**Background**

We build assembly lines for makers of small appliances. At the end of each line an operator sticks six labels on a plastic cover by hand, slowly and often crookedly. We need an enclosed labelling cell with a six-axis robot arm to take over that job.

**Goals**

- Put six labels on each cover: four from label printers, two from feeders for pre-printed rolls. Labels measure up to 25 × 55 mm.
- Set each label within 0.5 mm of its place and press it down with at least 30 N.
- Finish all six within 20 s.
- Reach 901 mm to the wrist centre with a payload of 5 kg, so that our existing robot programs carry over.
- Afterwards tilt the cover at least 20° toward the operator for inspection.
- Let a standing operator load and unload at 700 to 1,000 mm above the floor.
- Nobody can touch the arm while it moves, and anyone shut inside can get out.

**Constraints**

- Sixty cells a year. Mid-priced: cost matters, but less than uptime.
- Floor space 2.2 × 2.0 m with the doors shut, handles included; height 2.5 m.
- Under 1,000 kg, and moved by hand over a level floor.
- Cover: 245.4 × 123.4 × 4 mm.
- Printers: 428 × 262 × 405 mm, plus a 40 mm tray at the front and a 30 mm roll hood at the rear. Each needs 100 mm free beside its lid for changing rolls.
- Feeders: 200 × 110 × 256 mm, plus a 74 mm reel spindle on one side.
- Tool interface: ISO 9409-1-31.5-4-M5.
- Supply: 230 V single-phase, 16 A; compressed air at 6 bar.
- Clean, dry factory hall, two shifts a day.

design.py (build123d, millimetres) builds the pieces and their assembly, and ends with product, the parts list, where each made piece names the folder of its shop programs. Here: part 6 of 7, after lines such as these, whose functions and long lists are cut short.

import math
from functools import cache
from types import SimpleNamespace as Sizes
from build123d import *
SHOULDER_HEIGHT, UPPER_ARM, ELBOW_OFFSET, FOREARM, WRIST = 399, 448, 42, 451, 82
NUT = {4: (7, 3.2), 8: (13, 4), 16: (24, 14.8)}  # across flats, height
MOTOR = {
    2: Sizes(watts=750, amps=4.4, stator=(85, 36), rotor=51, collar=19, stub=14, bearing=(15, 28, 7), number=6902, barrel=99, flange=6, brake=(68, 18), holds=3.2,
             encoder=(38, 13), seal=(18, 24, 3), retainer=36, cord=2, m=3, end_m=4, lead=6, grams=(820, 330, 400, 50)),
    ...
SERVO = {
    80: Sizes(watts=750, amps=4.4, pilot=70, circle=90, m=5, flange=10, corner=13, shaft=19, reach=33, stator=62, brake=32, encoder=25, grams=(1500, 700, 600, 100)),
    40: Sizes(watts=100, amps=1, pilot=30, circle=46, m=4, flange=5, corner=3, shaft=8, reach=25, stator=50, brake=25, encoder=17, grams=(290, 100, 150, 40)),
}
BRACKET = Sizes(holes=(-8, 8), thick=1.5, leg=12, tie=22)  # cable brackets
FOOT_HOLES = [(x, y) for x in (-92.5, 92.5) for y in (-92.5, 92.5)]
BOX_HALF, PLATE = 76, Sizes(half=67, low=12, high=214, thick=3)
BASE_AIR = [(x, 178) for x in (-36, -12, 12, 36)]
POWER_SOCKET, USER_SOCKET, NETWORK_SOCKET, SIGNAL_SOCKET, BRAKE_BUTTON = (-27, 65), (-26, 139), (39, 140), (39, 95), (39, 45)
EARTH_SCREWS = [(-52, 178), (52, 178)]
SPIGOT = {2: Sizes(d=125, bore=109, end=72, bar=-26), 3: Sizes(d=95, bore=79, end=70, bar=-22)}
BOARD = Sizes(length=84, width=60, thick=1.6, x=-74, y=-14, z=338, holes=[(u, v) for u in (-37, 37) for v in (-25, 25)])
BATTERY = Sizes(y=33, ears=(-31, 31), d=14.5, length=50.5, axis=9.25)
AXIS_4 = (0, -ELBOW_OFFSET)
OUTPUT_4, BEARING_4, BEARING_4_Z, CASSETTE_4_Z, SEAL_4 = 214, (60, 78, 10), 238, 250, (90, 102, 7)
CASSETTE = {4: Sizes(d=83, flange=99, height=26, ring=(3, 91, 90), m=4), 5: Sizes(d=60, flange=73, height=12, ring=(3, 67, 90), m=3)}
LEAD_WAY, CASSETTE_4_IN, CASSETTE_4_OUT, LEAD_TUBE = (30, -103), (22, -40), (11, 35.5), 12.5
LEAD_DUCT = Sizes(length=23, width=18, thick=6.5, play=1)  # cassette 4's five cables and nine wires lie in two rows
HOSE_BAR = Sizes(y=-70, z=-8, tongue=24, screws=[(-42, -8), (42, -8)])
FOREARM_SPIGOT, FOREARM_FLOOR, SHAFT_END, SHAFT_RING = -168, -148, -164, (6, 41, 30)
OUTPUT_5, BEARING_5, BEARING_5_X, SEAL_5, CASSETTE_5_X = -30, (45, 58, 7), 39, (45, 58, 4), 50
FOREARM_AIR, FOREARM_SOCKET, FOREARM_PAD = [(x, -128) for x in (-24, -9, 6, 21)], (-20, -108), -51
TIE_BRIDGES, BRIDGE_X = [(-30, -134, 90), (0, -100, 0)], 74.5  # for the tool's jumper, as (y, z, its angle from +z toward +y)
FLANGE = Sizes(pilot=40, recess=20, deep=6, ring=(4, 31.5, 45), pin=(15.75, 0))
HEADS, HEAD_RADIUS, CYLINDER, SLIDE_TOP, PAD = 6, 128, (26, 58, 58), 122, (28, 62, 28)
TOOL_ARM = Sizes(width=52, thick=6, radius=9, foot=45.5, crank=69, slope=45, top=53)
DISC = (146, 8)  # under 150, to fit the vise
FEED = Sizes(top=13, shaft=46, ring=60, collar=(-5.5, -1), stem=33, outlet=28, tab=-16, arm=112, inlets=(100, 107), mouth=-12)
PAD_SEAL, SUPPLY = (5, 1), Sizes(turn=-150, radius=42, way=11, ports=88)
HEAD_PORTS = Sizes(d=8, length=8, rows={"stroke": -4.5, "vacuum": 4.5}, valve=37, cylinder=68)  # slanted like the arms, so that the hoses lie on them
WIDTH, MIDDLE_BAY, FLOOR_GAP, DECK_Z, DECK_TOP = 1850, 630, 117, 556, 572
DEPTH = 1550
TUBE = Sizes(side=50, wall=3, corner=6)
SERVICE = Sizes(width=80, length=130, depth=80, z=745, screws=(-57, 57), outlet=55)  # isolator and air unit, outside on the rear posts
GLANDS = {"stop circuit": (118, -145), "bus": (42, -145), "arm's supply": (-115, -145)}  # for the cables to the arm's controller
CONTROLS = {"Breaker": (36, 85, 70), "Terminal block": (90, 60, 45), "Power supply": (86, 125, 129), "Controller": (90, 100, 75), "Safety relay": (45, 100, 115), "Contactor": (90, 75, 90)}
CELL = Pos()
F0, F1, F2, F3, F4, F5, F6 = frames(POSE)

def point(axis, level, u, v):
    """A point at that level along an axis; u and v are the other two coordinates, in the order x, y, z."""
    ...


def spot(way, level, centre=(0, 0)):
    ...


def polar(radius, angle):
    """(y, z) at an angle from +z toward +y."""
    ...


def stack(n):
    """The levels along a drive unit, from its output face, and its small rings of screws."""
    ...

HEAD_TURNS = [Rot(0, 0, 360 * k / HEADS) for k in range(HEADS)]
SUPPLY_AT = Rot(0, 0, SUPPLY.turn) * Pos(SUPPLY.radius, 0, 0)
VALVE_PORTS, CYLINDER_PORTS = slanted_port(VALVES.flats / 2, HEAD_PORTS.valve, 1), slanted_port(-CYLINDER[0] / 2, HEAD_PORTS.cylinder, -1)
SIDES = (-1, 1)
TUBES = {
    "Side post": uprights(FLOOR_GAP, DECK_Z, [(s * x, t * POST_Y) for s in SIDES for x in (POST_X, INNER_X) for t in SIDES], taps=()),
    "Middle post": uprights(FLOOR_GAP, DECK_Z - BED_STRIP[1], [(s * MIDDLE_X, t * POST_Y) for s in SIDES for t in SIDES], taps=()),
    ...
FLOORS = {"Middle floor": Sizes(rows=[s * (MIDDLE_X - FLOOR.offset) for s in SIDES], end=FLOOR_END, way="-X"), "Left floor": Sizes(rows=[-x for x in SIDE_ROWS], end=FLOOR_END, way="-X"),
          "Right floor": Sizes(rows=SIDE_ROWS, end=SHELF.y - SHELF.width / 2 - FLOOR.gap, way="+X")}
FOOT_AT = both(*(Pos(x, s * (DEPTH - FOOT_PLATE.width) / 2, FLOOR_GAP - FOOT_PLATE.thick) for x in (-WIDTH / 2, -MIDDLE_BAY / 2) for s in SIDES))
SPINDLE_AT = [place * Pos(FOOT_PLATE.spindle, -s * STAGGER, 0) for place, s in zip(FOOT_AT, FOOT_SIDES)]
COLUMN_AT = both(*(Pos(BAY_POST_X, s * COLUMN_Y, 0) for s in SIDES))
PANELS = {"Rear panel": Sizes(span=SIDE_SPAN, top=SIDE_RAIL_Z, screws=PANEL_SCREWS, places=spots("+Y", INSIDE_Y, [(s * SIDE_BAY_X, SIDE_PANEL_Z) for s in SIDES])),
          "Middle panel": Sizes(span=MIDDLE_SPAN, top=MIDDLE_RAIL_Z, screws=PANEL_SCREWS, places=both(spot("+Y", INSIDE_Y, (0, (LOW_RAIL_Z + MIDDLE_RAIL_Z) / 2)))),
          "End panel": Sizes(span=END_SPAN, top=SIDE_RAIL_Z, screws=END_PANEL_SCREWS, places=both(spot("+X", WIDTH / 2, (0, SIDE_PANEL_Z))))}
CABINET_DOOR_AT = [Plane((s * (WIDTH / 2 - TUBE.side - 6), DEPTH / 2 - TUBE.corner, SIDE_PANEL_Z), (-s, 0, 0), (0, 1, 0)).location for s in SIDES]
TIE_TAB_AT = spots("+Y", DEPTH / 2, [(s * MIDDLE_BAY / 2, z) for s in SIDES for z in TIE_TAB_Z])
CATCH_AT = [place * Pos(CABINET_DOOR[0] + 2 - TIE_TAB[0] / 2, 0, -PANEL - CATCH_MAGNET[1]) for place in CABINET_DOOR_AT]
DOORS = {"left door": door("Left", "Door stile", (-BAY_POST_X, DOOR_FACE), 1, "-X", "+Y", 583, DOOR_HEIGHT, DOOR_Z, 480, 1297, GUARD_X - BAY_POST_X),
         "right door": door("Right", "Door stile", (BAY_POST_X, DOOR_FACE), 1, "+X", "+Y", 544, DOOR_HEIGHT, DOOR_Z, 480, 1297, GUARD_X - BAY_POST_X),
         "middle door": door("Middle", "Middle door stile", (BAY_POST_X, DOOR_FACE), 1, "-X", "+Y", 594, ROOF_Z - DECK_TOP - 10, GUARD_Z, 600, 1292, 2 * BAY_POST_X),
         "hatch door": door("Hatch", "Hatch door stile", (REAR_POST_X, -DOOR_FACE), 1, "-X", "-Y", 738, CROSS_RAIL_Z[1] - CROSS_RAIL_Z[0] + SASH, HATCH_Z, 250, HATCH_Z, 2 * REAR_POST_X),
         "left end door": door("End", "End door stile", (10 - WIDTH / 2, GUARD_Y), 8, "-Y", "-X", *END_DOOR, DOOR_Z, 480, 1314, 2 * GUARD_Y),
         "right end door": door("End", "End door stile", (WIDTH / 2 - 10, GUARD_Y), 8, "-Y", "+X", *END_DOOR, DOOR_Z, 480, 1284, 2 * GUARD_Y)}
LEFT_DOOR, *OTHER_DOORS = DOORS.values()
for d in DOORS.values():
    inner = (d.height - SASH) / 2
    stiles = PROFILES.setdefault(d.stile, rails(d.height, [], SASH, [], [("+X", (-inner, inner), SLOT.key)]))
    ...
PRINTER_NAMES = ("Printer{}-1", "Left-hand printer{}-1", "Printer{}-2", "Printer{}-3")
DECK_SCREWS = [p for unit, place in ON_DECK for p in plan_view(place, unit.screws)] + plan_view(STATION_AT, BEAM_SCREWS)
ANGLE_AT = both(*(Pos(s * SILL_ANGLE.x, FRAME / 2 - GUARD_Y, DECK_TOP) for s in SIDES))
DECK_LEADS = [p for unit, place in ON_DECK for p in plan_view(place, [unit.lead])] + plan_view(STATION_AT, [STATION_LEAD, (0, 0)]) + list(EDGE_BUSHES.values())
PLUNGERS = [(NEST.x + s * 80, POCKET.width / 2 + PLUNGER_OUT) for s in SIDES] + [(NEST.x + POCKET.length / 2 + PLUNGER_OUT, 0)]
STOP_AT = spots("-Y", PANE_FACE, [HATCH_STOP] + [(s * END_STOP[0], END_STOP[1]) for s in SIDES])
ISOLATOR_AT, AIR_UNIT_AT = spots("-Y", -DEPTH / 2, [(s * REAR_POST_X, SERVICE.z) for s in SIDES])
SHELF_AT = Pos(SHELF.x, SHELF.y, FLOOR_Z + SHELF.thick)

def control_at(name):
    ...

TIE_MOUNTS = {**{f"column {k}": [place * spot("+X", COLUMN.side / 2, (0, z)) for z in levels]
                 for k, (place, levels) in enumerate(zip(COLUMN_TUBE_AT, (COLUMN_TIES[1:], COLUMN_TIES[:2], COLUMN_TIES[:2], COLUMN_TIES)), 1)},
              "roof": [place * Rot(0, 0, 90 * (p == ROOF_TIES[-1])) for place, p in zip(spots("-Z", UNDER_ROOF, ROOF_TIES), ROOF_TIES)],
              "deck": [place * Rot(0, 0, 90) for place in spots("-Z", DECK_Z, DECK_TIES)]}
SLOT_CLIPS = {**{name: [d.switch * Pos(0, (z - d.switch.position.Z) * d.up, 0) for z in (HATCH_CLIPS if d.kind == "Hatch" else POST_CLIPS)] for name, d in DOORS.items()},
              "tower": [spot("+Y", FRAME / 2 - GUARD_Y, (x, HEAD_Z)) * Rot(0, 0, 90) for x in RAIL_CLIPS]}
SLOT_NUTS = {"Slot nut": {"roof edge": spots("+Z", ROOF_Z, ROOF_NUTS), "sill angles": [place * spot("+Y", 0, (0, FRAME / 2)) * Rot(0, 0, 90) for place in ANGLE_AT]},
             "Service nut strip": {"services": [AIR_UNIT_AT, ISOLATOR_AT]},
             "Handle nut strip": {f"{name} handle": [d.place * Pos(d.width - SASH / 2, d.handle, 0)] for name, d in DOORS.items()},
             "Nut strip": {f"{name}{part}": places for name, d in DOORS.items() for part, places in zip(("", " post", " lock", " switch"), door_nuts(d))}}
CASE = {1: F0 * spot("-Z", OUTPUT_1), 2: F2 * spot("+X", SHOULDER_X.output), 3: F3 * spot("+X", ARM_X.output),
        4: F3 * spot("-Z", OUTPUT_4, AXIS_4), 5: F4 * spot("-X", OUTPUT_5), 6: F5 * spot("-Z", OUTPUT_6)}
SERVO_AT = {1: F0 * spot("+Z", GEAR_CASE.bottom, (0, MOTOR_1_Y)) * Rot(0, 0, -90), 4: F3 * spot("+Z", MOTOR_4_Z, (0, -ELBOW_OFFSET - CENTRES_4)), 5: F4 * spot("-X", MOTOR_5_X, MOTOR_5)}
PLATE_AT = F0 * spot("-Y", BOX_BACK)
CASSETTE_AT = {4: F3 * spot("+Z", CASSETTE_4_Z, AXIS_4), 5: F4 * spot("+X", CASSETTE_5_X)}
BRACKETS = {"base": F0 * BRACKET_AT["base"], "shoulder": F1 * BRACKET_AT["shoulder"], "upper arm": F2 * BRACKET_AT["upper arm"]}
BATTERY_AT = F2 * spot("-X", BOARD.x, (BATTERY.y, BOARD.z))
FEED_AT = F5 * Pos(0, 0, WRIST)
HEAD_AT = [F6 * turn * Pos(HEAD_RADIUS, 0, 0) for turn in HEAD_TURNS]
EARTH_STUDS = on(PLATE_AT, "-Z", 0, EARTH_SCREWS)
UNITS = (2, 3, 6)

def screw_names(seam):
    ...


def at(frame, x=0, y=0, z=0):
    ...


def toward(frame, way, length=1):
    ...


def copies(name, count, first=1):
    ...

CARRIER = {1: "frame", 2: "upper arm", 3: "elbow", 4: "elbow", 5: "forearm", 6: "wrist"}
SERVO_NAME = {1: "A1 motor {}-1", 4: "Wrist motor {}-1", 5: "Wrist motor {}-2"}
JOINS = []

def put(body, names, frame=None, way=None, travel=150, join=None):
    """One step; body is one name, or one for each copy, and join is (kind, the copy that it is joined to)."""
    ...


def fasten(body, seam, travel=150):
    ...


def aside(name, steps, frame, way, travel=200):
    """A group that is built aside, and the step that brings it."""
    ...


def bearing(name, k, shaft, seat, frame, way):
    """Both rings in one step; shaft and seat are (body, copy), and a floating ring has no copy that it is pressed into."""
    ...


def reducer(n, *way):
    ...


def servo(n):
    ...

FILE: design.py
def drive_unit(n):
    link, rotor, unit, housing, shaft = CARRIER[n], f"rotor {n}", CASE[n], f"A{n} motor housing-1", f"A{n} rotor shaft-1"
    return aside(f"drive unit {n}", [
        put(link, housing),
        bearing(f"A{n} motor bearing", 1, (rotor, shaft), (link, housing), unit, "+Z"), put(link, f"A{n} bearing retainer-1", unit, "+Z"), fasten(link, f"retainer {n}"),
        put(link, f"A{n} stator-1", unit, "+Z", join=("glue", housing)),
        *aside(f"rotor of drive {n}", [
            put(rotor, shaft),
            put(rotor, f"A{n} rotor-1", unit, "+Z", join=("glue", shaft)),
            bearing(f"A{n} motor bearing", 2, (rotor, shaft), (link, None), unit, "+Z")], unit, "+Z"),
        put(rotor, f"A{n} seal sleeve-1", unit, "-Z"), put(link, f"A{n} motor seal-1", unit, "-Z", join=("press", housing)),
        put(link, f"A{n} wave washer-1", unit, "+Z"), put(link, f"A{n} end shield-1", unit, "+Z"), fasten(link, f"shield {n}"),
        put([link, rotor], [f"A{n} brake-1", f"A{n} brake disc-1"], unit, "+Z"), fasten(link, f"brake {n}"),
        put(rotor, f"A{n} encoder rotor-1", unit, "+Z", join=("glue", shaft)),
        put(link, f"A{n} encoder-1", unit, "+Z"), fasten(link, f"encoder {n}"),
        put(rotor, f"A{n} wave generator-1", unit, "-Z"), fasten(rotor, f"generator {n}"),
        *aside(f"reducer {n}", [reducer(n), put(link, f"A{n} O ring-1", unit, "+Z")], unit, "-Z"),
    ], unit, "-Z", 250) + [fasten(link, f"case {n}")]


def belt(n):
    """The belt is looped over both pulleys with the motor slid in; "wound" is the nearest word."""
    return {**put(CARRIER[n], f"A{n} belt-1"), "in_place": "wound"}


def stop_block(body, k, frame, way):
    JOINS.extend([f"A2 stop block-{k}", pin, "press"] for pin in copies("Stop pin", 2, 2 * k - 1))
    return put(body, f"A2 stop block-{k}", frame, way)


def closing(body, name, seal, frame, way):
    return [put(body, seal, frame, way), put(body, f"{name}-1", frame, way), fasten(body, name.lower())]


ARM_ORDER = [
    put("frame", "Base-1"),
    *aside("gear unit 1", [
        put("frame", "Gear case-1"),
        put("frame", "Input seal-1", F0, "+Z", join=("press", "Gear case-1")),
        *aside("reducer 1", [reducer(1), put("input 1", "Gear wheel-1", F0, "-Z"), fasten("input 1", "wheel")], F0, "+Z"), fasten("frame", "case 1"),
        *aside("motor 1", [servo(1), put("rotor 1", "Pinion-1", F0, "+Z"), fasten("rotor 1", "pinion")], F0, "-Z"), fasten("frame", "motor 1"),
        put("shoulder", "Cable sleeve-1", F0, "+Z"), fasten("shoulder", "sleeve"),
        put("frame", copies("A1 stop pin", 2), F0, "+Z", join=("press", "Gear case-1")), *[put("frame", f"A1 buffer-{k}", F0, "+Z", join=("glue", f"A1 stop pin-{k}")) for k in (1, 2)],
        *aside("stop slide", [put("frame", "A1 stop slide-1"), put("frame", "A1 finger pin-1", F0, "+Z", join=("press", "A1 stop slide-1"))], F0, "+Z"),
        put("frame", "A1 stop plate-1", F0, "+Z"), fasten("frame", "stop plate")], F0, "+Z", 250),
    fasten("frame", "gear case"),
    put("frame", "A1 seal-1", F0, "+Z", join=("press", "Base-1")),
    *aside("bottom", [put("frame", "Bottom cover-1"), put("frame", "Cable bracket-1", F0, "+Z"), fasten("frame", "base bracket")], F0, "-Z"), fasten("frame", "bottom cover"),
    *aside("shoulder casting", [put("shoulder", "Shoulder-1"), put("shoulder", "A1 striker pin-1", F1, "-Z", join=("press", "Shoulder-1")),
                                *[put("shoulder", wedge, F1, "+Z", 300, ("glue", "Shoulder-1")) for wedge in copies("A2 front buffer", 2)],
                                put("shoulder", ["A2 drive seal-1"] + copies("Shoulder dowel", 2), F1, "+X", 200, ("press", "Shoulder-1"))], F1, "+Z"),
    fasten("shoulder", "output 1", 300),
    *aside("upper arm with drive", [
        put("upper arm", "Upper arm-1"), put("upper arm", "A2 wear sleeve-1", F2, "+X", join=("press", "Upper arm-1")), *drive_unit(2),
        put("upper arm", ["A3 drive seal-1"] + copies("Stop pin", 2) + ["Arm dowel-1", "Arm diamond pin-1"], F2, "+X", join=("press", "Upper arm-1")),
        stop_block("upper arm", 1, F2, "+X"), put("upper arm", "A3 buffer-1", F2, "+Y")], F1, "+X", 250),
    fasten("shoulder", "output 2"),
    *aside("shoulder cable side", [
        put("shoulder", "Shoulder cable housing-1"),
        put("shoulder", ["A2 cable seal-1"] + copies("Stop pin", 2, 3), F1, "-X", join=("press", "Shoulder cable housing-1")),
        stop_block("shoulder", 2, F1, "-X"), put("shoulder", "A2 buffer-1", F1, "-X", join=("glue", "A2 stop block-2")),
        put("shoulder", "Cable bracket-2", F1, "+X"), fasten("shoulder", "shoulder bracket")], F1, "+X"),
    fasten("shoulder", "shoulder housing"),
    put("upper arm", "A2 tie bar-1", F2, "+X"), fasten("upper arm", "tie bar 2"),
    *aside("elbow with drive", [
        put("elbow", "Elbow housing-1"), put("elbow", "A3 wear sleeve-1", F3, "+X", join=("press", "Elbow housing-1")), *drive_unit(3),
        put("elbow", "A3 stop pin-1", F3, "-X", join=("press", "Elbow housing-1")), put("elbow", "A3 back buffer-1", F3, "-X", join=("press", "A3 stop pin-1")),
        *aside("reducer 4", [reducer(4), put("input 4", "A4 input pulley-1", F3, "-Z"), fasten("input 4", "input 4 pulley")], F3, "+Z"), fasten("elbow", "case 4"),
        *aside("motor 4", [servo(4), put("elbow", "A4 motor bracket-1", F3, "+Z"), fasten("elbow", "motor 4"),
                           put("rotor 4", "A4 motor pulley-1", F3, "+Z"), fasten("rotor 4", "motor 4 pulley")], F3, "-Y"),
        belt(4), put("elbow", copies("A4 belt shim", 2)) | {"path": [toward(F3, "+Z", 14), toward(F3, "-Y", 100)]},
        fasten("elbow", "motor bracket"), put("elbow", "Hose bar-1", F3, "-Y"), fasten("elbow", "hose bar")], F2, "+X", 250),
    fasten("upper arm", "output 3"),
    *aside("arm cable side", [
        put("upper arm", "Arm cable housing-1"),
        put("upper arm", "A3 cable seal-1", F2, "-X", join=("press", "Arm cable housing-1")),
        put("upper arm", "Cable bracket-3", F2, "+X"), fasten("upper arm", "upper arm bracket")], F2, "+X"),
    fasten("upper arm", "arm housing"),
    put("elbow", "A3 tie bar-1", F3, "+X"), fasten("elbow", "tie bar 3"),
    *aside("drive shaft", [put("forearm", "Drive shaft-1"), bearing("A4 bearing", 1, ("forearm", "Drive shaft-1"), ("elbow", None), F3, "+Z"),
                           put("forearm", "Hose sleeve-1", F3, "-Z", join=("press", "Drive shaft-1")),
                           put("forearm", "A4 stop pin-1", F4, "+Y", join=("press", "Drive shaft-1")), put("stop ring", "A4 stop ring-1", F3, "-Z")], F3, "+Z"), fasten("forearm", "output 4"),
    put("elbow", ["Extender dowel-1", "Extender diamond pin-1"], F3, "+Z", join=("press", "Elbow housing-1")),
    put("elbow", "Extender-1", F3, "+Z"), fasten("elbow", "extender"), put("elbow", "A4 stop pin-2", F3, "+Y", join=("press", "Extender-1")),
    put(["elbow", "forearm"], ["A4 cassette-1", "A4 cassette hub-1"], F3, "+Z"), fasten("elbow", "cassette 4"),
    put("elbow", "A4 seal-1", F3, "+Z", join=("press", "Extender-1")),
    *aside("forearm casting", [put("forearm", "Forearm-1"), put("forearm", "A4 wear sleeve-1", F4, "-Z", join=("press", "Forearm-1"))], F4, "+Z", 150),
    fasten("forearm", "forearm", 250), put("forearm", ["Forearm dowel-1", "Forearm diamond pin-1"], F4, "+X", join=("press", "Forearm-1")),
    put("upper arm", ["Interface board-1", "Battery clip-1"], F2, "-X"), fasten("upper arm", "board"), fasten("upper arm", "battery"),
    put("upper arm", "Battery-1", F2, "-X", join=("snap", "Battery clip-1")),
    put("forearm", copies("Air union", 4, 5) + ["Forearm socket-1"], F4, "-Y"),
    put("forearm", "Access plug-1", F4, "+Z", join=("press", "Forearm-1")),
    *aside("reducer 5", [reducer(5), put("input 5", "A5 input pulley-1", F4, "-X"), fasten("input 5", "input 5 pulley")], F4, "-X"), fasten("forearm", "case 5"),
    *aside("wrist casting", [put("wrist", "Wrist-1"), put("wrist", "A5 wear sleeve-1", F4, "+X", join=("press", "Wrist-1"))], F4, "+X", 150), fasten("wrist", "output 5"),
    *drive_unit(6),
    put("tool", "Tool flange-1", F6, "+Z"), fasten("tool", "output 6"),
    put("wrist", "Nose ring-1", F5, "+Z", join=("press", "A6 reducer case-1")),
    put("wrist", "A6 seal-1", F5, "+Z", join=("press", "Nose ring-1")),
    *aside("motor 5", [servo(5), put("forearm", "A5 motor plate-1", F4, "-X"), fasten("forearm", "motor 5"),
                       put("rotor 5", "A5 motor pulley-1", F4, "-X"), fasten("rotor 5", "motor 5 pulley")], F4, "-X"),
    fasten("forearm", "motor plate"), belt(5),
    *aside("forearm cable side", [
        put("forearm", "Forearm cable housing-1"),
        bearing("A5 bearing", 1, ("wrist", "Wrist-1"), ("forearm", "Forearm cable housing-1"), F4, "-X"),
        put("forearm", "A5 seal-1", F4, "-X", join=("press", "Forearm cable housing-1"))], F4, "+X"),
    fasten("forearm", "forearm housing"),
    put(["forearm", "wrist"], ["A5 cassette-1", "A5 cassette hub-1"], F4, "+X"), fasten("forearm", "cassette 5"),
    *aside("connectors", [
        put("frame", "Connector plate-1"),
        put("frame", ["Power socket-1", "User socket-1", "Network socket-1", "Signal socket-1", "Brake button-1"] + copies("Air union", 4), PLATE_AT, "+Z"),
        put("frame", ["Panel nut M32-1"] + copies("Panel nut M22", 3) + copies("Union nut", 4), PLATE_AT, "-Z"), fasten("frame", "power socket"), fasten("frame", "earth"),
        *[put("frame", copies("Earth nut", 2, first), PLATE_AT, "-Z") for first in (1, 1 + len(EARTH_STUDS))]], PLATE_AT, "+Z"),
    fasten("frame", "connector plate"),
    put("shoulder", "Shoulder lid-1") | {"path": [toward(F1, "+Z", 30), toward(F1, "-Y", 250)]}, fasten("shoulder", "shoulder lid", 30),
    *closing("shoulder", "Shoulder drive cover", "Shoulder drive gasket-1", F1, "-X"),
    *closing("shoulder", "Shoulder cable cover", "Shoulder cable gasket-1", F1, "+X"),
    *closing("upper arm", "Arm drive cover", "Arm gasket-2", F2, "-X"),
    *closing("upper arm", "Arm cable cover", "Arm gasket-1", F2, "+X"),
    *[put("elbow", name) | {"path": [toward(F3, "-Y", 33), toward(F3, "+Z", 60)]} for name in ("Elbow gasket-1", "Elbow cover-1")], fasten("elbow", "elbow cover", 50),
    put("elbow", "Inspection cap-1", F3, "-Y"), fasten("elbow", "inspection cap"),
    *closing("forearm", "Belt cover", "Forearm gasket-2", F4, "-X"),
    *closing("forearm", "Forearm cable cover", "Forearm gasket-1", F4, "+X"),
    *[put("wrist", names) | {"path": [toward(F5, "-Z", 23), toward(F5, "-Y", 150)]} for names in ("Wrist cap-1", screw_names("wrist cap"))],
]

TOOL_ORDER = [
    put(["wrist", "tool"], ["Feed-through ring-1", "Feed-through shaft-1"], F6, "+Z", 100), *[fasten("wrist", f"feed-through {way}") for way in ("+Y", "-Y")],
    *aside("labelling tool", [
        put("tool", "Tool disc-1"), put("tool", "Tool dowel-1", F6, "-Z", join=("press", "Tool disc-1")),
        put("tool", copies("Tool arm", HEADS), F6, "+Z"), fasten("tool", "tool arms"),
        *[put(["tool", f"head {k}"], [f"Head cylinder-{k}", f"Head slide-{k}"], F6, "+Z") for k in range(1, HEADS + 1)], fasten("tool", "cylinders"),
        *[step for k in range(1, HEADS + 1) for step in (*(put(f"head {k}", f"{name}-{k}", F6, "+Z") for name in ("Pad seal", "Label pad")), fasten(f"head {k}", f"pad {k}"))],
        *[put(f"head {k}", f"Pad face-{k}", F6, "+Z", join=("glue", f"Label pad-{k}")) for k in range(1, HEADS + 1)]], F6, "+Z", 100),
    fasten("tool", "tool", 180),
    put("tool", "Valve block-1", F6, "+Z", 160), fasten("tool", "valve block", 180),
]


def nearest(posts, place):
    return min((math.dist(tuple(post.position)[:2], tuple(place.position)[:2]), f"{name}-{k}") for name in posts for k, post in enumerate(TUBES[name].places, 1))[1]


def welded_cabinet():
    """MIG fillet welds; each tube is put between two posts."""
    posts = ("Side post", "Middle post")
    steps = [put("frame", copies("Foot plate", 8)), put("frame", copies("Side post", 8), CELL, "+Z"), put("frame", copies("Middle post", 4), CELL, "+Z", 500)]
    JOINS.extend([f"Foot plate-{k}", nearest(posts, place * Pos(TUBE.side / 2, 0, 0)), "weld"] for k, place in enumerate(FOOT_AT, 1))
    for name, tube in TUBES.items():
        if name not in posts:
            steps.append(put("frame", copies(name, len(tube.places)), CELL, "+Z", 500))
            JOINS.extend([f"{name}-{k}", nearest(posts, place * Pos(0, 0, s * (tube.length + TUBE.side) / 2)), "weld"] for k, place in enumerate(tube.places, 1) for s in SIDES)
    for k in (1, 2):
        steps += [put("frame", f"Deck strip-{k}", CELL, "+Z", join=("weld", f"End tube-{2 * k}")), put("frame", f"Bed strip-{k}", CELL, "+Z", join=("weld", f"Middle tube-{2 * k}"))]
    JOINS.extend([f"Tie tab-{k}", nearest([post], place), "weld"] for k, place in enumerate(TIE_TAB_AT, 1) for post in posts)
    JOINS.extend([f"Middle post-{k}", nearest(posts[:1], place), "weld"] for k, place in enumerate(TUBES["Middle post"].places, 1))
    steps.append(put("frame", copies("Tie tab", 4), CELL, "+Y"))
    for k, place in enumerate(COLUMN_AT, 1):
        steps.append(put("frame", f"Column pad-{k}", CELL, "+Z", join=("weld", f"Cross tube-{k + k % 2}")))
        JOINS.append([f"Column pad-{k}", nearest(posts[:1], place), "weld"])
    for k, place in enumerate(CABINET_DOOR_AT, 1):
        body = f"cabinet door {k}"
        steps.append(put("frame", f"Catch tab-{k}", CELL, "+Y", join=("weld", nearest(posts[:1], CATCH_AT[k - 1]))))
        steps += aside(body, [put(["frame", body], [f"Cabinet hinge-{k}", f"Cabinet hinge leaf-{k}"]), put(body, f"Cabinet door-{k}", CELL, "+Y", join=("weld", f"Cabinet hinge leaf-{k}"))], CELL, "+Y")
        JOINS.append([f"Cabinet hinge-{k}", nearest(posts, place), "weld"])
    JOINS.append(["Control shelf-1", "End tube-1", "weld"])
    steps += [put("frame", "Control shelf-1", CELL, "+X", 700, ("weld", "Cross tube-1"))]
    steps += [put("frame", f"Catch magnet-{k}", join=("glue", f"Catch tab-{k}")) | {"path": [toward(place, "-X", 30), toward(CELL, "-Y", 200), toward(CELL, "+Z", 400)]} for k, place in enumerate(CATCH_AT, 1)]
    for k in (1, 2):
        lock = f"cabinet lock {k}"
        JOINS.append([f"Flush pull-{k}", f"Cabinet door-{k}", "snap"])
        steps += [put([f"cabinet door {k}", lock], [f"Flush pull-{k}", f"Lock barrel-{k}"], CELL, "+Y"), put(lock, f"Lock cam-{k}", CELL, "-Y", DEPTH), fasten(lock, f"cam {k}", DEPTH)]
    return steps


def panels(name):
    return [step for k, place in enumerate(PANELS[name].places, 1) for step in (
        put("frame", f"{name}-{k}") | {"path": [toward(CELL, "+Z", 5), toward(place, "+Z", 120), toward(CELL, "+Z", 500)]}, fasten("frame", f"{name}-{k}"))]

def share(piece_name, table, name):
    """The copies that stand at one entry's places in a table."""
    names = list(table)
    return copies(piece_name, len(table[name]), 1 + sum(len(table[other]) for other in names[:names.index(name)]))


def slot_nuts(name):
    return next(share(kind, table, name) for kind, table in SLOT_NUTS.items() if name in table)


def mount_ties(name):
    return [put("frame", share("Tie mount", TIE_MOUNTS, name), TIE_MOUNTS[name][0], "+Z"), fasten("frame", f"{name} ties")]


def snap_clips(*names):
    return [put("frame", share("Slot clip", SLOT_CLIPS, name), SLOT_CLIPS[name][0], "+Z", 30, ("snap", JAMBS.get(name, "Rear rail-1"))) for name in names]


def slide_in(body, copy, frame, way, travel=1500, nuts=(), nut_way="+Y"):
    """A rail takes its nuts and end screws, and their heads slide along the posts' slots."""
    first = [put(body, copy)] + [put(body, nuts, frame, nut_way, DEPTH)] * bool(nuts)
    return aside(copy.lower(), first + [fasten(body, f"{copy} {end}") for end in ("+Z", "-Z")], frame, way, travel)


JAMBS = dict(zip(DOORS, ("Corner post-2", "Corner post-4", "Bay post-1", "Rear post-1", "Corner post-1", "Corner post-3")))
ARMATURES = dict(zip(DOORS, ["Wide armature-1"] + copies("Door armature", len(OTHER_DOORS))))
SWITCHES = dict(zip(DOORS, copies("Door switch", 4) + copies("End door switch", 2)))


def hang(name, k, d):
    """The switch goes on first; an end door is lowered between its posts."""
    (low, high), hinges = copies(f"{d.kind} door rail", 2, d.first_rail), (2 * k - 1, 2 * k)
    leaves = [put(["frame", name], [f"Door hinge-{j}", f"Door hinge leaf-{j}"], d.place, "-X") for j in hinges]
    steps = [put(name, copies(d.stile, 2, d.first_stile)), *slide_in(name, low, d.place, "-Y"),
             put(name, f"{d.kind} door pane-{d.pane}", d.place, "+Y", 1500), *slide_in(name, high, d.place, "+Y"),
             put(name, [nut for part in ("", " handle", " lock") for nut in slot_nuts(name + part)], d.place, "+Y", 1500),
             put(name, f"Handle-{k}", d.place, "+Z"), fasten(name, name + " handle"), *leaves, fasten(name, name),
             put(name, ARMATURES[name], d.place, "-Z"), fasten(name, name + " lock")]
    way = (CELL, "+Z", 1500) if d.kind == "End" else (d.place, "+Z")
    return [put("frame", SWITCHES[name], d.switch, "+Z"), fasten("frame", name + " switch"), *aside(name, steps, *way), fasten("frame", name + " post", 40)]


def doors(*kinds):
    return [step for k, (name, d) in enumerate(DOORS.items(), 1) if d.kind in kinds for step in hang(name, k, d)]


ORDER = [
    *welded_cabinet(),
    *[put("frame", [f"Castor fork-{k}", f"Castor wheel-{k}"], CELL, "-Z") for k in range(1, 9)], put("frame", copies("Levelling foot", 8), CELL, "-Z"),
    *[put("frame", nut) | {"path": [toward(CELL, "+Z", 20), toward(CELL, (0, -place.position.Y, 0), 400), toward(CELL, "+Z", 500)]} for nut, place in zip(copies("Lock nut", 8), SPINDLE_AT)],
    put("frame", "Wiring duct-1") | {"path": [toward(CELL, "+Z", 50), toward(CELL, "-Y", 200), toward(CELL, "+Z", 500)]},
    put("frame", ["Mounting rail-1"] + copies("Cable gland", len(GLANDS)), CELL, "+Z", 500), *[fasten("frame", seam, 500) for seam in ("mounting rail", "duct", "frame earth")],
    put("frame", [f"{name}-1" for name in CONTROLS], CELL, "+Z", 500, ("snap", "Mounting rail-1")),
    *panels("Rear panel"), *panels("Middle panel"),
    *[put("frame", f"{name}-1", CELL, f.way, WIDTH) for name, f in FLOORS.items()], *[fasten("frame", name, 100) for name in FLOORS],
    *aside("deck", [put("frame", "Deck-1"), put("frame", copies("Cable bush", len(DECK_LEADS)), CELL, "-Z", join=("press", "Deck-1")), fasten("frame", "deck earth"),
                    *mount_ties("deck")], CELL, "+Z"),
    put("frame", copies("Corner post", 4) + copies("Bay post", 2), CELL, "+Z"),
    *[step for k in (1, 2) for step in slide_in("frame", f"Bay rail-{k}", CELL, "+Z", nuts=[slot_nuts("sill angles")[-k]], nut_way="+X")],
    *[step for copy in copies("End sill", 2) for step in slide_in("frame", copy, CELL, "+Z")],
    put("frame", [nut for name in DOORS if name != "hatch door" for part in (" post", " switch") for nut in slot_nuts(name + part)], CELL, "+Z", 1500),
    put("frame", "Middle rail-1", CELL, "+Y"), fasten("frame", "deck"),
    *aside("rear wall", [
        put("frame", copies("Rear post", 2)), *slide_in("frame", "Cross rail-1", CELL, "+Z"),
        put("frame", [nut for name in ("hatch door post", "hatch door switch", "services") for nut in slot_nuts(name)], CELL, "+Z", 1500),
        *slide_in("frame", "Cross rail-2", CELL, "+Z"), put("frame", "Low pane-1", CELL, "-Z", 300, ("rests", "Rear sill-1")), put("frame", "Screen pane-1", CELL, "+Z", 500, ("rests", "Cross rail-2")),
        *[fasten("frame", f"{copy} {end}") for copy in copies("Rear post", 2) for end in ("+Z", "-Z")],
        put("frame", ["Rear sill-1", "Rear rail-1"], CELL, "+X", 1400), put("frame", slot_nuts("sill angles")[:2], CELL, "+X", WIDTH),
        *[put("frame", pane, CELL, way, 550, ("rests", "Rear sill-1")) for pane, way in zip(copies("Rear pane", 2), ("-X", "+X"))],
        *[put("frame", f"Cable bush-{len(DECK_LEADS) + 1 + k}", CELL, "-Y", join=("press", f"Rear pane-{k}")) for k in (1, 2)],
        put("frame", copies("Stop button", len(STOP_AT)) + ["Reset button-1"], CELL, "-Y"), put("frame", copies("Stop button nut", len(STOP_AT) + 1), CELL, "+Y"),
        *[fasten("frame", f"{copy} {end}") for copy in ("Rear sill-1", "Rear rail-1") for end in ("+Z", "-Z")]], CELL, "+Z", 1500),
    put("frame", copies("Sill angle", len(ANGLE_AT)), CELL, "+Z", 1500), fasten("frame", "angle feet", 1500),
    *[put("frame", screw, place, "+Y") for screw, place in zip(screw_names("sill angles"), ANGLE_AT)],
    put("frame", ["Main switch-1", "Air unit-1"], CELL, "-Y"), fasten("frame", "services"),
    *[step for k in range(1, len(COLUMN_AT) + 1) for step in aside(f"column {k}", [
        put("frame", f"Column flange-{k}"), put("frame", f"Column-{k}", CELL, "+Z", join=("weld", f"Column flange-{k}")),
        put("frame", f"Column cap-{k}", CELL, "+Z", join=("weld", f"Column-{k}"))], CELL, "+Z", 1500)],
    fasten("frame", "column feet", 1500),
    *[step for k in range(1, len(COLUMN_AT) + 1) for step in mount_ties(f"column {k}")], put("frame", copies("Inner stop", 2), CELL, "-Y"), fasten("frame", "inner stops"),
    *aside("station", [
        put("frame", "Station plate-1"), put("frame", ["Motor cheek-1", "Bearing cheek-1", "Station rib-1", "Table rest-1"], CELL, "+Z"), fasten("frame", "stands"),
        put("frame", "Part sensor-1", CELL, "+Z"), put("frame", "Sensor nut-1", CELL, "-Z"),
        put("frame", copies("Station spacer", 2), CELL, "-Z"), put("frame", copies("Station beam", 2), CELL, "-Z"), fasten("frame", "station plate"),
        *aside("table top", [put("table", "Table-1"), put("table", ["Drive trunnion-1", "Idle trunnion-1"], CELL, "-Z"), fasten("table", "table"),
                             put("table", "Nest-1", CELL, "+Z"), fasten("table", "nest"),
                             put("table", copies("Nest plunger", len(PLUNGERS)), CELL, "+Z", join=("press", "Nest-1")), put("table", "Workpiece-1", CELL, "+Z", join=("rests", "Nest-1"))], CELL, "+Z"),
        put(["frame", "table"], ["Tilt drive-1", "Tilt drive output-1"], CELL, "-X"), fasten("frame", "tilt drive"),
        *aside("table bearing", [put(["frame", "table"], ["Flange bearing-1", "Flange bearing inner-1"]),
                                 put("table", "Table shaft-1", CELL, "+X", join=("press", "Flange bearing inner-1"))], CELL, "+X"),
        fasten("frame", "flange bearing"), fasten("table", "trunnions"), put("table", "Tilt lever-1", CELL, "+X"), fasten("table", "tilt lever"),
        *[step for k in (1, 2) for step in aside(f"tilt post {k}", [put("frame", f"Tilt post-{k}"), put("frame", f"Tilt buffer-{k}", CELL, "+X", join=("press", f"Tilt post-{k}"))], CELL, "+X")],
        put("frame", "Post plate-1", CELL, "+X"), fasten("frame", "tilt posts")], CELL, "+Z", 1500),
    *[put("frame", [f"{name}-{k}" for name in ("Label feeder", "Reel collar", "Reel brake knob", "Feeder drive roller", "Feeder pinch roller", "Dancer knob", "Label brake knob")], CELL, "+Z", 1500)
      for k in (1, 2)],
    *[put("frame", [name.format(part) for part in ("", " lid", " window", " hood")], CELL, "+Z", 1500) for name in PRINTER_NAMES],
    *[put("frame", screw) | {"path": [toward(CELL, "-Z", 200), toward(CELL, (0, -y, 0), 200), toward(CELL, (x, 0, 0), WIDTH / 2)]} for screw, (x, y) in zip(screw_names("under deck"), DECK_SCREWS)],
    *[put("frame", f"Joint cap-{k}", CELL, "+Y", 30, ("snap", f"Rear post-{k}")) for k in (1, 2)],
    *snap_clips("left end door", "right end door"), *doors("End"), *snap_clips("left door", "right door", "middle door", "hatch door", "tower"),
    *[step for k in (1, 2) for step in slide_in("frame", f"End rail-{k}", CELL, "+Z", nuts=slot_nuts("roof edge")[2 * k - 2:2 * k])],
    *[step for copy in copies("Bay rail", 2, 3) for step in slide_in("frame", copy, CELL, "+Z")],
    *aside("robot", [
        *ARM_ORDER, *TOOL_ORDER, *aside("mount", [put("frame", "Roof plate-1"), put("frame", copies("Pillar", 4), CELL, "-Z", join=("press", "Roof plate-1")), *mount_ties("roof")], CELL, "+Z"),
        *[put("frame", copy) | {"path": [toward(F0, "+Z", 130), toward(F0, (x, y, 0), 600)]} for copy, (x, y) in zip(copies("Foot washer", len(FOOT_HOLES)) + screw_names("foot"), 2 * FOOT_HOLES)],
        fasten("frame", "middle rail"), put("frame", "Middle rail-2", CELL, "+X", 700)], CELL, "+Z", 1200),
    fasten("frame", "column caps"), fasten("frame", "roof plate front"), fasten("frame", "roof plate rear"),
    put("frame", "Screen-1") | {"path": [toward(CELL, "+Y", 30), toward(CELL, "-Z", 500), toward(CELL, "-Y", 200)]}, fasten("frame", "screen"),
    *doors("Left", "Right", "Middle", "Hatch"),
    put("frame", "Roof-1", CELL, "+Z"), fasten("frame", "roof"), fasten("frame", "roof edge"), put("frame", "Signal tower-1", CELL, "+Z"),
    put("frame", [f"Cable bush-{len(DECK_LEADS) + 1}", "Cable entry-1"], CELL, "+Z", join=("press", "Roof-1")),
    *panels("End panel"),
]


# ---------------------------------------------------------------- wiring
# The arm's amplifiers, 24 V supply, fuses and contactors are in its separate controller, which isn't drawn: its cables end at the base's sockets
# Rails:  200 V three-phase, one amplifier an axis, by the power socket: 4.4 A (13 peak) on axes 1 and 2, 2.6 A (8) on 3, 1 A (3) on 4 to 6.
#         24 V 2.2 A for the six brakes: the controller's output, or its steady 24 V while the release button is pressed.
#         24 V 0.3 A by the signal socket to the interface board, which gives the six encoders 5 V 0.6 A, and 3.6 V from the battery.
# Each encoder has its own RS-485 port and receiver on the board, which sends all six positions on every 62.5 us.
# Every screen goes to 0 V at one end. Ten user wires, a network line and four hoses run from the base to the forearm.
# Cassette 4 carries all that lies beyond axis 4, cassette 5 what feeds drive 6. The leads of cassette 4 end in plugs on both sides, under the elbow's cover
# and in the forearm. The base's sockets are soldered on the bench, and the harness is drawn in from there; nothing is soldered in the arm.
# A jumper takes 24 V 0.35 A and IO-Link (user wires 1 to 3) and 5 bar (hose 4) across axis 5 in a bow beside the forearm, and follows its whole range.
# The rotary feed-through passes them on across axis 6, without end, to the tool's valve block.
# Past 110 degrees on axis 5 the tool's disc would meet the forearm; the controller's model of the tool keeps them apart.
# The controller's safety-rated zone keeps arm and tool 100 mm inside the panes, which keep people out and aren't meant to stop the arm.
PHASE_WIRE = {1: ("AWG20", 4.4), 2: ("AWG20", 4.4), 3: ("AWG22", 2.6), 4: ("AWG24", 1), 5: ("AWG24", 1), 6: ("AWG26", 1)}
BRAKE_AMPS = {1: 0.5, 2: 0.5, 3: 0.4, 4: 0.3, 5: 0.3, 6: 0.2}
SHARED = (("PE", "green-yellow"), ("BRAKE", "red"), ("BRAKE_0V", "blue"))  # three AWG20 trunks, from which crimped splices give each motor its own wires
COIL_WAYS = 36
BUNDLE = 8.5  # from a bracket to the middle of the harness
COLOURS = ("white", "brown", "green", "yellow", "grey", "pink", "blue", "red", "black", "violet")
USER_NETS, NETWORK_NETS = [f"USER{k}" for k in range(1, 11)], ["TD+", "TD-", "RD+", "RD-"]


def end(copy, by, frame, place, out, row, **more):
    return {"on": copy, "by": by, "at": at(frame, *place), "out": toward(frame, out), "row": toward(frame, row), **more}


def plug(*where, **more):
    return end(*where, fitted_in_place=True, **more)


def cluster(copy, by, frame, count, pitch):
    """Terminals in a square grid on a face, which looks along the frame's z."""
    side = math.ceil(math.sqrt(count))
    pins = {str(k + 1): at(frame, (k % side - (side - 1) / 2) * pitch, (k // side - (side - 1) / 2) * pitch) for k in range(count)}
    return end(copy, by, frame, (0, 0, 0), "+Z", "+X", pins=pins)


def hold(frame, place, way, **more):
    return {"at": at(frame, *place), "along": toward(frame, way), **more}


def via(frame, *points):
    return [at(frame, *p) for p in points]


def phases(n, source, first, target, pin=1):
    size, amps = PHASE_WIRE[n]
    return [[f"M{n}{phase}", f"{source}.{first + k}", f"{target}.{pin + k}", f"{size} PTFE {colour}", amps] for k, (phase, colour) in enumerate(zip("UVW", ("brown", "black", "grey")))]


def onward(n, sources, targets):
    """Protective earth, brake supply and brake return of axis n."""
    return [[net, a, b, f"{PHASE_WIRE[n][0]} PTFE {colour}", BRAKE_AMPS[n] * (net != "PE")] for (net, colour), a, b in zip(SHARED, sources, targets)]


def three_pins(name, first=4):
    return [f"{name}.{first + k}" for k in range(len(SHARED))]


def shared_pins(n):
    return [f"m{n}.4", f"b{n}.1", f"b{n}.2"] if n in UNITS else three_pins(f"m{n}")


def encoder_nets(n):
    return ["+5V", "GND", f"A{n}", f"B{n}", "VBAT"]


def screened(nets, source, first, target, pin=1, amps=0.1):
    return {"kind": f"{len(nets)}x0.08 screened robot cable, twisted pairs", "d": 3, "from": source, "to": target,
            "cores": [[net, str(first + k), str(pin + k), COLOURS[k], amps] for k, net in enumerate(nets)]}


def singles(nets, source, first, target, pin=1, amps=0.1):
    return [[net, f"{source}.{first + k}", f"{target}.{pin + k}", f"AWG28 PTFE {COLOURS[k]}", amps] for k, net in enumerate(nets)]


def pairs(nets, source, first, target, pin):
    return [screened(nets[k:k + 2], source, first + k, target, pin + k) | {"kind": "2x0.05 screened twisted pair, PTFE", "d": 1.6} for k in range(0, len(nets), 2)]


def encoder_supply(source, first, target, pin=1):
    return singles(["+5V", "GND"], source, first, target, pin) + singles(["VBAT"], source, first + 4, target, pin + 4)


def hose(source, target):
    return {"kind": "PU hose", "d": 4, "from": source, "to": target}


def unit_ends(n, brake_way, encoder_way):
    """The smallest motor and its brake come with leads."""
    m, s = MOTOR[n], stack(n)
    stator, brake, outlet, side = f"A{n} stator-1", f"A{n} brake-1", CASE[n] * Pos(*s.lead, s.brake + 1), CASE[n] * Rot(0, 0, brake_way)
    if n == 6:
        power = cluster(stator, "lead", outlet, 4, m.lead / 3), end(brake, "lead", side, (m.brake[0] / 2, 0, s.brake + 9), "+X", "+Y", pitch=2)
    else:
        power = plug(stator, "Micro-Fit 2x2", outlet, (0, 1.5, 0), "+Z", "+X"), plug(brake, "Micro-Fit 1x2", side, (m.brake[0] / 2 - 3, 0, s.encoder), "+Z", "+Y")
    return {f"m{n}": power[0], f"b{n}": power[1],
            f"e{n}": plug(f"A{n} encoder-1", "JST GH 5", CASE[n] * Rot(0, 0, encoder_way), (m.encoder[0] / 2, 0, s.encoder + 4), "+X", "+Y")}


def servo_ends(n, frame, way):
    s, side = SERVO[frame], SERVO_AT[n] * Rot(0, 0, way)
    return {f"m{n}": plug(SERVO_NAME[n].format("brake"), "Micro-Fit 2x3", side, (frame / 2, 0, -s.stator - s.brake + 8), "+X", "+Y"),
            f"e{n}": plug(SERVO_NAME[n].format("encoder"), "JST GH 5", side, (frame / 4 + 9, 0, -s.stator - s.brake - s.encoder + 6), "+X", "+Y")}


def tie(bracket, k):
    return hold(BRACKETS[bracket], (11, BRACKET.leg + BUNDLE, BRACKET.tie), "+X", tie=f"Cable bracket-{k}")


def hub_tie(n, frame):
    s = SPIGOT[n]
    return hold(frame, (s.end + BRACKET.thick + BUNDLE, 0, s.bar), "+Y", tie=f"A{n} tie bar-1")


def spiral(frame, *points):
    """Points (x, radius, angle) of a loop round a hub; it winds up and lets out like a clock spring, and so is always bent the same way."""
    return via(frame, *((x, *polar(radius, angle)) for x, radius, angle in points))


# Plug pairs under the elbow's cover, with their (x, z); each passes the leads' way through the extender.
ELBOW_PLUGS = {"motor 5": ("Micro-Fit 2x3", 34, 136), "motor 6": ("Micro-Fit 2x3", 45, 136), "encoders": ("DF11 2x5", 34, 151), "user wires": ("DF11 2x5", 45, 151), "data": ("DF11 2x2", 40, 164)}
# Splices: body, frame, place and way, the breakout that they are taped to, their length from it, and the motors that they feed
SPLICES = {1: ("frame", F0, (8, -76, 84), (0.3, 1, 0.3), "lower", 44, (1,)), 2: ("upper arm", F2, (18, 12, 145), "+Z", "drive 2", 50, (2,)), 3: ("elbow", F3, (4, -14, 116), "+Z", "drive 3", 55, (3, 4, 5, 6))}
SOCKET_PLUGS = {"user wires": ("DF11 2x5", -26, -114), "data": ("DF11 2x2", -26, -100)}  # in the forearm, with their (y, z)


def inline(name, way, other):
    """One half of a plug pair: along y in the elbow, along x in the forearm."""
    table, body, frame, level = (ELBOW_PLUGS, "elbow", F3, -62) if way[1] == "Y" else (SOCKET_PLUGS, "forearm", F4, 12)
    by, *centre = table[name]
    return {"by": by, "body": body, "at": at(frame, *point(way, level, *centre)), "out": toward(frame, way), "row": toward(frame, "+Z"), "mates": f"{other}.{name}", "keyed": "coding rib and colour"}


def main_harness():
    inside = PLATE.thick - 12
    ends = {"power": cluster("Power socket-1", "solder", PLATE_AT * spot("-Z", inside - 2, POWER_SOCKET), 25, 5),
            "user": cluster("User socket-1", "solder", PLATE_AT * spot("-Z", inside, USER_SOCKET), 10, 3),
            "network": cluster("Network socket-1", "solder", PLATE_AT * spot("-Z", inside, NETWORK_SOCKET), 4, 3),
            "signal": cluster("Signal socket-1", "solder", PLATE_AT * spot("-Z", inside, SIGNAL_SOCKET), 4, 3),
            "button": cluster("Brake button-1", "solder", PLATE_AT * spot("-Z", inside - 10, BRAKE_BUTTON), 3, 4),
            "earth": end(screw_names("earth")[1], "ring M4", PLATE_AT, (*EARTH_SCREWS[1], -NUT[4][1]), "-Y", "-Z"),
            **{f"air{k}": end(f"Air union-{k}", "fitting", PLATE_AT, (*p, inside), "-Z", "+X") for k, p in enumerate(BASE_AIR, 1)},
            **{f"air{k}": end(f"Air union-{k}", "fitting", F4, (x, FOREARM_PAD + 12, z), "+Y", "+X") for k, (x, z) in enumerate(FOREARM_AIR, 5)},
            **servo_ends(1, 80, 0), **unit_ends(2, 55, 135), **unit_ends(3, 55, 150), **servo_ends(4, 40, 0),
            **{ref: {"board": "Interface board-1", "ref": ref, "fitted_in_place": True} for ref in ("J1", "J2", "J3")},
            **{name: inline(name, "+Y", "Cassette leads") for name in ELBOW_PLUGS},
            **{f"{net} {k}": {"by": "splice", "body": body, **hold(frame * Pos(3.5 * j, 0, 0), place, way)} for k, (body, frame, place, way, *_) in SPLICES.items() for j, (net, _) in enumerate(SHARED)}}
    holds = {"upper": hold(F0, (0, -118, 112), "+Z"), "lower": hold(F0, (0, -104, 58), (0, -0.5, 1)),
             "base": tie("base", 1), "shoulder": tie("shoulder", 2), "arm": tie("upper arm", 3),
             "hub 2": hub_tie(2, F2), "hub 3": hub_tie(3, F3),
             "drive 2": hold(F2, (14, -5, 105), "+Z"), "waist": hold(F2, (10, -11, 180), "+Z"), "board": hold(F2, (-84, BOARD.y, 272), (-0.5, 0, 1)),
             "drive 3": hold(F3, (30, -14, 72), (-0.3, -0.4, 1)), "hoses": hold(F3, (HOSE_BAR.tongue, HOSE_BAR.y + 5.2, HOSE_BAR.z + 24), "+Z", tie="Hose bar-1"),
             "ports": hold(F4, (0, 0, -160), "+Z"), "plugs": hold(F3, (39, -16, 136), (0, -1, 0.8))}
    runs = [*[[f"air{k}", length, "upper"] for k, length in enumerate((100, 90, 90, 100), 1)], ["user", 56, "upper"], ["network", 65, "upper"], ["earth", 100, "upper"], ["upper", 59, "lower"],
            ["signal", 85, "lower"], ["button", 65, "lower"], ["power", 60, "lower"],
            ["lower", 150, *via(F0, (32, -50, 55), (25, -5, 48)), "m1"], ["lower", 165, *via(F0, (30, -60, 22), (20, -5, 18)), "e1"],
            ["lower", 52, "base"],
            ["base", 410, *via(F0, (0, -20, 48), (0, 0, 110), (0, 0, 210)), *via(F1, (25, 0, -154), (70, 0, -150)), "shoulder"],
            ["shoulder", 320, *spiral(F1, (104, 70, -155), (106, 32, -90), (104, 30, 0), (96, 30, 90), (86, 28, 180)), "hub 2"],
            ["hub 2", 180, *via(F2, (66, -28, -10), (50, -26, 32), (22, -6, 66)), "drive 2"], ["drive 2", 80, "m2"], ["drive 2", 105, "b2"], ["drive 2", 110, *via(F2, (38, -32, 50)), "e2"],
            ["drive 2", 80, "waist"], ["waist", 140, *via(F2, (-40, -14, 230)), "board"], ["board", 45, "J1"], ["board", 68, "J2"], ["board", 90, "J3"],
            ["waist", 150, *via(F2, (45, -11, 232), (78, -9, 258)), "arm"],
            ["arm", 300, *spiral(F2 * Pos(0, 0, UPPER_ARM), (96, 80, 160), (97, 30, 90), (96, 28, 0), (90, 26, -90), (82, 24, -180)), "hub 3"],
            ["hub 3", 135, *via(F3, (66, 24, -6), (50, 16, 26)), "drive 3"], ["drive 3", 60, "m3"], ["drive 3", 75, "b3"], ["drive 3", 80, *via(F3, (37, -32, 32)), "e3"],
            ["drive 3", 110, *via(F3, (40, -50, 92), (44, -82, 74)), "m4"], ["drive 3", 115, *via(F3, (38, -45, 85), (44, -76, 55)), "e4"],
            ["drive 3", 70, "plugs"], *[["plugs", length, name] for name, length in zip(ELBOW_PLUGS, (41, 45, 48, 48, 54))],
            *[[branch, length, f"{net} {k}"] for k, (*_, branch, length, _) in SPLICES.items() for net, _ in SHARED],
            {"via": ["drive 3", 120, *via(F3, (26, -36, 90), (24, -60, 62)), "hoses"], "cover": "ties"},
            ["hoses", 530, *via(F3, (30, -64, -24), (8, -74, -46), (-32, -90, -30), (-42, -96, 10), (-36, -66, 52), (-10, -40, 80), (*AXIS_4, 135), (*AXIS_4, 240)), "ports"], *[["ports", length, f"air{k}"] for k, length in enumerate((61, 56, 55, 60), 5)]]
    wires = [wire for n in PHASE_WIRE for wire in phases(n, "power", 3 * n - 2, f"m{n}" if n < 5 else f"motor {n}")]
    wires += [["BRAKE_OUT", "power.19", "button.1", "AWG20 PTFE orange", 2.2], ["BRAKE_24V", "power.20", "button.2", "AWG20 PTFE violet", 2.2], ["PE", "power.25", "earth.1", "AWG18 PTFE green-yellow"]]
    before = ("earth.1", "button.3", "power.21")
    for k, (*_, motors) in SPLICES.items():
        splices, amps = [f"{net} {k}.1" for net, _ in SHARED], round(sum(a for n, a in BRAKE_AMPS.items() if n >= motors[0]), 1)
        wires += [[net, a, b, f"AWG20 PTFE {colour}", amps * (net != "PE")] for (net, colour), a, b in zip(SHARED, before, splices)]
        wires += [wire for n in motors for wire in onward(n, splices, shared_pins(n) if n < 5 else three_pins(f"motor {n}"))]
        before = splices
    cables = [screened(["+24V", "GND", "LINK_A", "LINK_B"], "signal", 1, "J1", amps=0.3), *[screened(encoder_nets(n), "J2", 5 * n - 4, f"e{n}") for n in (1, 2, 3)],
              screened(encoder_nets(4), "J3", 1, "e4"), screened(encoder_nets(5), "J3", 6, "encoders"), screened(encoder_nets(6), "J3", 11, "encoders", 6),
              *[screened(USER_NETS[k:k + 5], "user", 1 + k, "user wires", 1 + k, 0.5) for k in (0, 5)],
              screened(NETWORK_NETS, "network", 1, "data"), *[hose(f"air{k}", f"air{k + 4}") for k in range(1, 5)]]
    return {"name": "Main", "after": "Forearm socket-1", "ends": ends, "holds": holds, "runs": runs, "wires": wires, "cables": cables}


def user_lines(source, first):
    return singles(USER_NETS, source, first, "user wires", amps=0.5), pairs(NETWORK_NETS, source, first + len(USER_NETS), "data", 1)


def coil_lines(motors, encoders):
    """The wires and cables of one side of cassette 4; encoders are (end, first pin)."""
    wires, cables = user_lines("coil", 23)
    for k, (n, motor, (encoder, pin)) in enumerate(zip((5, 6), motors, encoders)):
        wires += phases(n, "coil", 6 * k + 1, motor) + onward(n, three_pins("coil", 6 * k + 4), three_pins(motor)) + encoder_supply("coil", 5 * k + 13, encoder, pin)
        cables += pairs(encoder_nets(n)[2:4], "coil", 5 * k + 15, encoder, pin + 2)
    return {"wires": wires, "cables": cables}


def cassette_leads():
    mouth = F3 * Pos(*AXIS_4) * spot("-Z", CASSETTE_4_Z - LEAD_DUCT.length, CASSETTE_4_IN)
    ends = {"coil": cluster("A4 cassette-1", "lead", mouth, COIL_WAYS, 0.8), **{name: inline(name, "-Y", "Main") for name in ELBOW_PLUGS}}
    runs = [["coil", 65, *via(F3, (*LEAD_WAY, 200)), "fan"], *[["fan", length, name] for name, length in zip(ELBOW_PLUGS, (60, 60, 50, 55, 42))]]
    return {"name": "Cassette leads", "after": "Forearm socket-1", "ends": ends, "holds": {"fan": hold(F3, (33, -102, 178), (-0.2, -0.3, 1))}, "runs": runs,
            **coil_lines(("motor 5", "motor 6"), (("encoders", 1), ("encoders", 6)))}


def forearm_harness():
    sockets = CASSETTE_AT[5] * Pos(0, -CASSETTE[5].flange / 2, 8)
    ends = {"coil": cluster("A4 cassette hub-1", "lead", F4 * Pos(*CASSETTE_4_OUT, FOREARM_FLOOR + 1), COIL_WAYS, 0.8), **servo_ends(5, 40, 180),
            **{name: inline(name, "+X", "Socket leads") for name in SOCKET_PLUGS},
            "power": plug("A5 cassette-1", "Micro-Fit 2x3", sockets, (6.5, 0, 0), "-Y", "+X"), "signal": plug("A5 cassette-1", "JST GH 5", sockets, (-8, 0, 0), "-Y", "+X")}
    for name in ("m5", "e5", "power", "signal"):
        ends[name]["after"] = "A5 cassette-1"
    holds = {"fork": hold(F4, (27, -8, -135), (0, -1, 0.3)), "tray": hold(F4, (58, -8, -80), "+Z")}
    runs = [["coil", 55, *via(F4, (20, 18, -136)), "fork"], ["fork", 31, "m5"], ["fork", 46, *via(F4, (42, -18, -120)), "e5"], *[["fork", length, name] for name, length in zip(SOCKET_PLUGS, (35, 47))],
            ["fork", 75, *via(F4, (48, -16, -122)), "tray"], ["tray", 45, "power"], ["tray", 42, "signal"]]
    return {"name": "Forearm", "after": "Forearm socket-1", "ends": ends, "holds": holds, "runs": runs, **coil_lines(("m5", "power"), (("e5", 1), ("signal", 1)))}


def socket_leads():
    """The housings go on once the socket is screwed in, with the leads drawn out of the forearm's open side."""
    ends = {"socket": cluster("Forearm socket-1", "lead", F4 * spot("+Y", FOREARM_PAD + 12, FOREARM_SOCKET), 14, 1.8),
            **{name: inline(name, "-X", "Forearm") | {"fitted_in_place": True} for name in SOCKET_PLUGS}}
    wires, cables = user_lines("socket", 1)
    return {"name": "Socket leads", "after": "Forearm socket-1", "ends": ends, "runs": [["socket", length, name] for name, length in zip(SOCKET_PLUGS, (36, 37))], "wires": wires, "cables": cables}


def wrist_harnesses():
    """Motor, brake and encoder of axis 6 each have their own plug on the cassette's hub."""
    hub, unit = F5 * spot("-X", CASSETTE_5_X - 6), unit_ends(6, -20, 25)
    earth, *brake = onward(6, ("hub.4", "hub.1", "hub.2"), shared_pins(6))

    def lead(name, key, by, place, run, wires, cables=()):
        return {"name": f"Wrist {name}", "after": screw_names("forearm housing")[0], "runs": [["hub", *run, key]], "wires": wires, "cables": list(cables),
                "ends": {"hub": plug("A5 cassette hub-1", by, hub, (*place, 0), "+Z", "+Y"), key: unit[key]}}

    return [lead("motor", "m6", "Micro-Fit 2x2", (-6, -5), [82, *via(F5, (20, -11, -6), (8, -17, -5))], phases(6, "hub", 1, "m6") + [earth]),
            lead("brake", "b6", "JST GH 2", (-5, 6), [76], brake),
            lead("encoder", "e6", "JST GH 5", (7, -7), [77], encoder_supply("hub", 1, "e6"), pairs(encoder_nets(6)[2:4], "hub", 3, "e6", 3))]


def battery_harness():
    return {"name": "Battery", "after": "Battery-1", "ends": {"J4": {"board": "Interface board-1", "ref": "J4"}, "cell": end("Battery-1", "lead", BATTERY_AT, (0, -20, BATTERY.axis + BATTERY.d / 2), "+Z", "+Y", pitch=1.5)},
            "runs": [["J4", 55, "cell"]], "wires": [["BAT", "J4.1", "cell.1", "AWG26 red", 0.01], ["GND", "J4.2", "cell.2", "AWG26 black", 0.01]]}


def head_hoses():
    """Each lies along its arm."""
    a = TOOL_ARM
    return [{"name": f"Head {k} {line}", "after": "Valve block-1", "cables": [hose("valve", "head")],
             "runs": [["valve", 100, *via(F6 * turn, (a.crank - 13, y, DISC[1] + a.thick + 3.5)), "head"]],
             "ends": {"valve": end("Valve block-1", "fitting", F6 * turn * VALVE_PORTS[line], (0, 0, 0), "+Z", "+Y"),
                      "head": end(f"Head cylinder-{k}", "fitting", head * CYLINDER_PORTS[line], (0, 0, 0), "+Z", "+Y")}}
            for k, (turn, head) in enumerate(zip(HEAD_TURNS, HEAD_AT), 1) for line, y in HEAD_PORTS.rows.items()]


def tool_cable(source, target, pins):
    cores = [[net, str(k + 1), pin, colour, 0.35] for k, (net, pin, colour) in enumerate(zip(USER_NETS, pins, ("brown", "blue", "black")))]
    return {"kind": "3x0.14 robot cable", "d": 3, "from": source, "to": target, "cores": cores}


def tool_jumper():
    x, z = FOREARM_AIR[3]
    ends = {"socket": end("Forearm socket-1", "M12 17", F4, (FOREARM_SOCKET[0], FOREARM_PAD - 16, FOREARM_SOCKET[1]), "-Y", "+Z", exit=toward(F4, "+X")),
            "air": end("Air union-8", "fitting", F4, (x, FOREARM_PAD - 11, z), "-Y", "+X"),
            **{name: end("Feed-through ring-1", by, FEED_AT, (u, 0, FEED.mouth), "-Z", "+X", pitch=1) for name, by, u in zip(("brushes", "inlet"), ("lead", "fitting"), FEED.inlets)}}
    holds = {"join": hold(F4, (56, -80, -124), (1, 0.5, -0.2)), "fork": hold(FEED_AT, (sum(FEED.inlets) / 2, 0, FEED.mouth - 24.5), "+Z"),
             **{name: hold(F4, (BRIDGE_X + 4, y, z), (0, *polar(1, angle)), tie="Forearm cable cover-1") for name, (y, z, angle) in zip(("edge", "side"), TIE_BRIDGES)}}
    runs = [["socket", 75, "join"], ["air", 47, "join"], ["join", 60, "edge", 52, "side", 180, *via(F4, (122, 0, -20)), "fork"], ["fork", 25, "brushes"], ["fork", 25, "inlet"]]
    return {"name": "Tool", "after": "Valve block-1", "ends": ends, "holds": holds, "runs": runs, "cables": [tool_cable("socket", "brushes", "123"), hose("air", "inlet")]}


def valve_supply():
    """From the feed-through's stem, out under the valve block and up to its inlets."""
    block = F6 * SUPPLY_AT

    def line(name, by, y, inlet, length, cable):
        stem = end("Feed-through shaft-1", by, block, (FLANGE.recess / 2 - 1 - SUPPLY.radius, y, FEED.outlet), "+X", "+Z", pitch=1)
        return {"name": name, "after": "Valve block-1", "ends": {"stem": stem, "block": inlet}, "runs": [["stem", length, "block"]], "cables": [cable]}

    return [line("Valve signals", "lead", -2.7, plug("Valve block-1", "M8 4", block, (0, -6, SUPPLY.ports), "-Z", "+X"), 51, tool_cable("stem", "block", "134")),
            line("Valve air", "fitting", 2.3, end("Valve block-1", "fitting", block, (0, 6, SUPPLY.ports), "-Z", "+X"), 85, hose("stem", "block"))]


# Rails:  230 V through the isolator outside: 3.3 A by the breaker to the printers and the 24 V supply, and 6 A to the arm's controller, which has its own fuses.
#         24 V 2.3 A to the controller, and from it to screen, signal tower, part sensor and, by the arm's user wires, the valve block.
#         24 V 2 A to the safety controller, and from it to the six door locks, five stop buttons, the reset button and the contactors' coils.
#         24 V 6.4 A through two contactors in series to the feeders and the table.
# An open door or a stop button drops the contactors, whose mirror contacts are read back, and stops the arm's controller by the link cable,
# which also brings back its standstill signal. The cycle's handshakes pass between the two controllers by PROFINET.
MAINS = (("L", "brown"), ("N", "blue"), ("PE", "green-yellow"))
STRIP = ("L0", "N0", "PE0", "PE1", "PE2", "PE3", "L1", "L2", "N1", "N2", "L3", "N3", "PE4")  # the terminal strip; L0 with L3 and N0 with N3 lie before the breaker
CELL_AMPS, ARM_AMPS = 3.3, 6
TRUNK_Y, TRUNK_DROP = (-450, -170, 110, 390), {"L": (8.5, 9.5, 11, 12), "R": (4, 5.5, 5.5, 8.5)}  # ties along the cross tubes, and how far under them the trunks' middles lie


def terminals(name, side, pins=()):
    _, length, height = CONTROLS[name]
    _, y, z = place = (0, 0, height) if side == "+Z" else (0, length / 2, 30) if side == "+Y" else (0, -length / 2, min(height - 6, 65))
    spacing = {"pins": {pin: at(control_at(name), 5 * STRIP.index(pin) - 20, y, z) for pin in pins}} if pins else {"pitch": 4}
    return end(f"{name}-1", "ferrule", control_at(name), place, side, "+X", **spacing)


def mains_cable(source, target, state, pins, amps=CELL_AMPS + ARM_AMPS):
    return {"kind": "3x1.5 mains cord", "d": 7.5, "from": source, "to": target,
            "cores": [[net + state * (net != "PE"), str(k), pin, colour, amps] for k, ((net, colour), pin) in enumerate(zip(MAINS, pins), 1 + 3 * (source == "isolator"))]}

def mains_cord():
    inlet = ISOLATOR_AT * Pos(-22, -48, SERVICE.outlet)
    return {"name": "Mains cord", "ends": {"outside": {"by": "open", "at": at(inlet, y=-120), "out": [0, 0, 1]}, "isolator": end("Main switch-1", "ferrule", inlet, (0, 0, 0), "-Y", "+X", pitch=4)},
            "runs": [["outside", 120, "isolator"]], "cables": [mains_cable("outside", "isolator", "_IN", "123")]}


def link_cables():
    """To the arm's controller; each comes up through its own gland in the shelf."""
    port = plug("Controller-1", "RJ45", control_at("Controller"), (0, -CONTROLS["Controller"][1] / 2, 65), "-Y", "+X")
    links = ((terminals("Safety relay", "-Y"), 122, {"kind": "screened two-channel stop and standstill cable", "amps": 0.5}), (port, 106, {"kind": "Cat6 screened", "amps": 0.1}),
             (terminals("Terminal block", "-Y", STRIP[-3:]), 135, mains_cable("outside", "unit", "_ON", STRIP[-3:], ARM_AMPS)))
    return [{"name": f"Link, {name}", "after": "Cable entry-1", "ends": {"outside": {"by": "open", "at": at(SHELF_AT, *gland, -45), "out": [0, 0, 1]}, "unit": unit},
             "holds": {"gland": hold(SHELF_AT, (*gland, 15), "+Z", by=f"Cable gland-{k}")}, "runs": [["outside", 60, "gland", length, "unit"]],
             "cables": [{"d": 7.5, "from": "outside", "to": "unit"} | cable]} for k, ((name, gland), (unit, length, cable)) in enumerate(zip(GLANDS.items(), links), 1)]
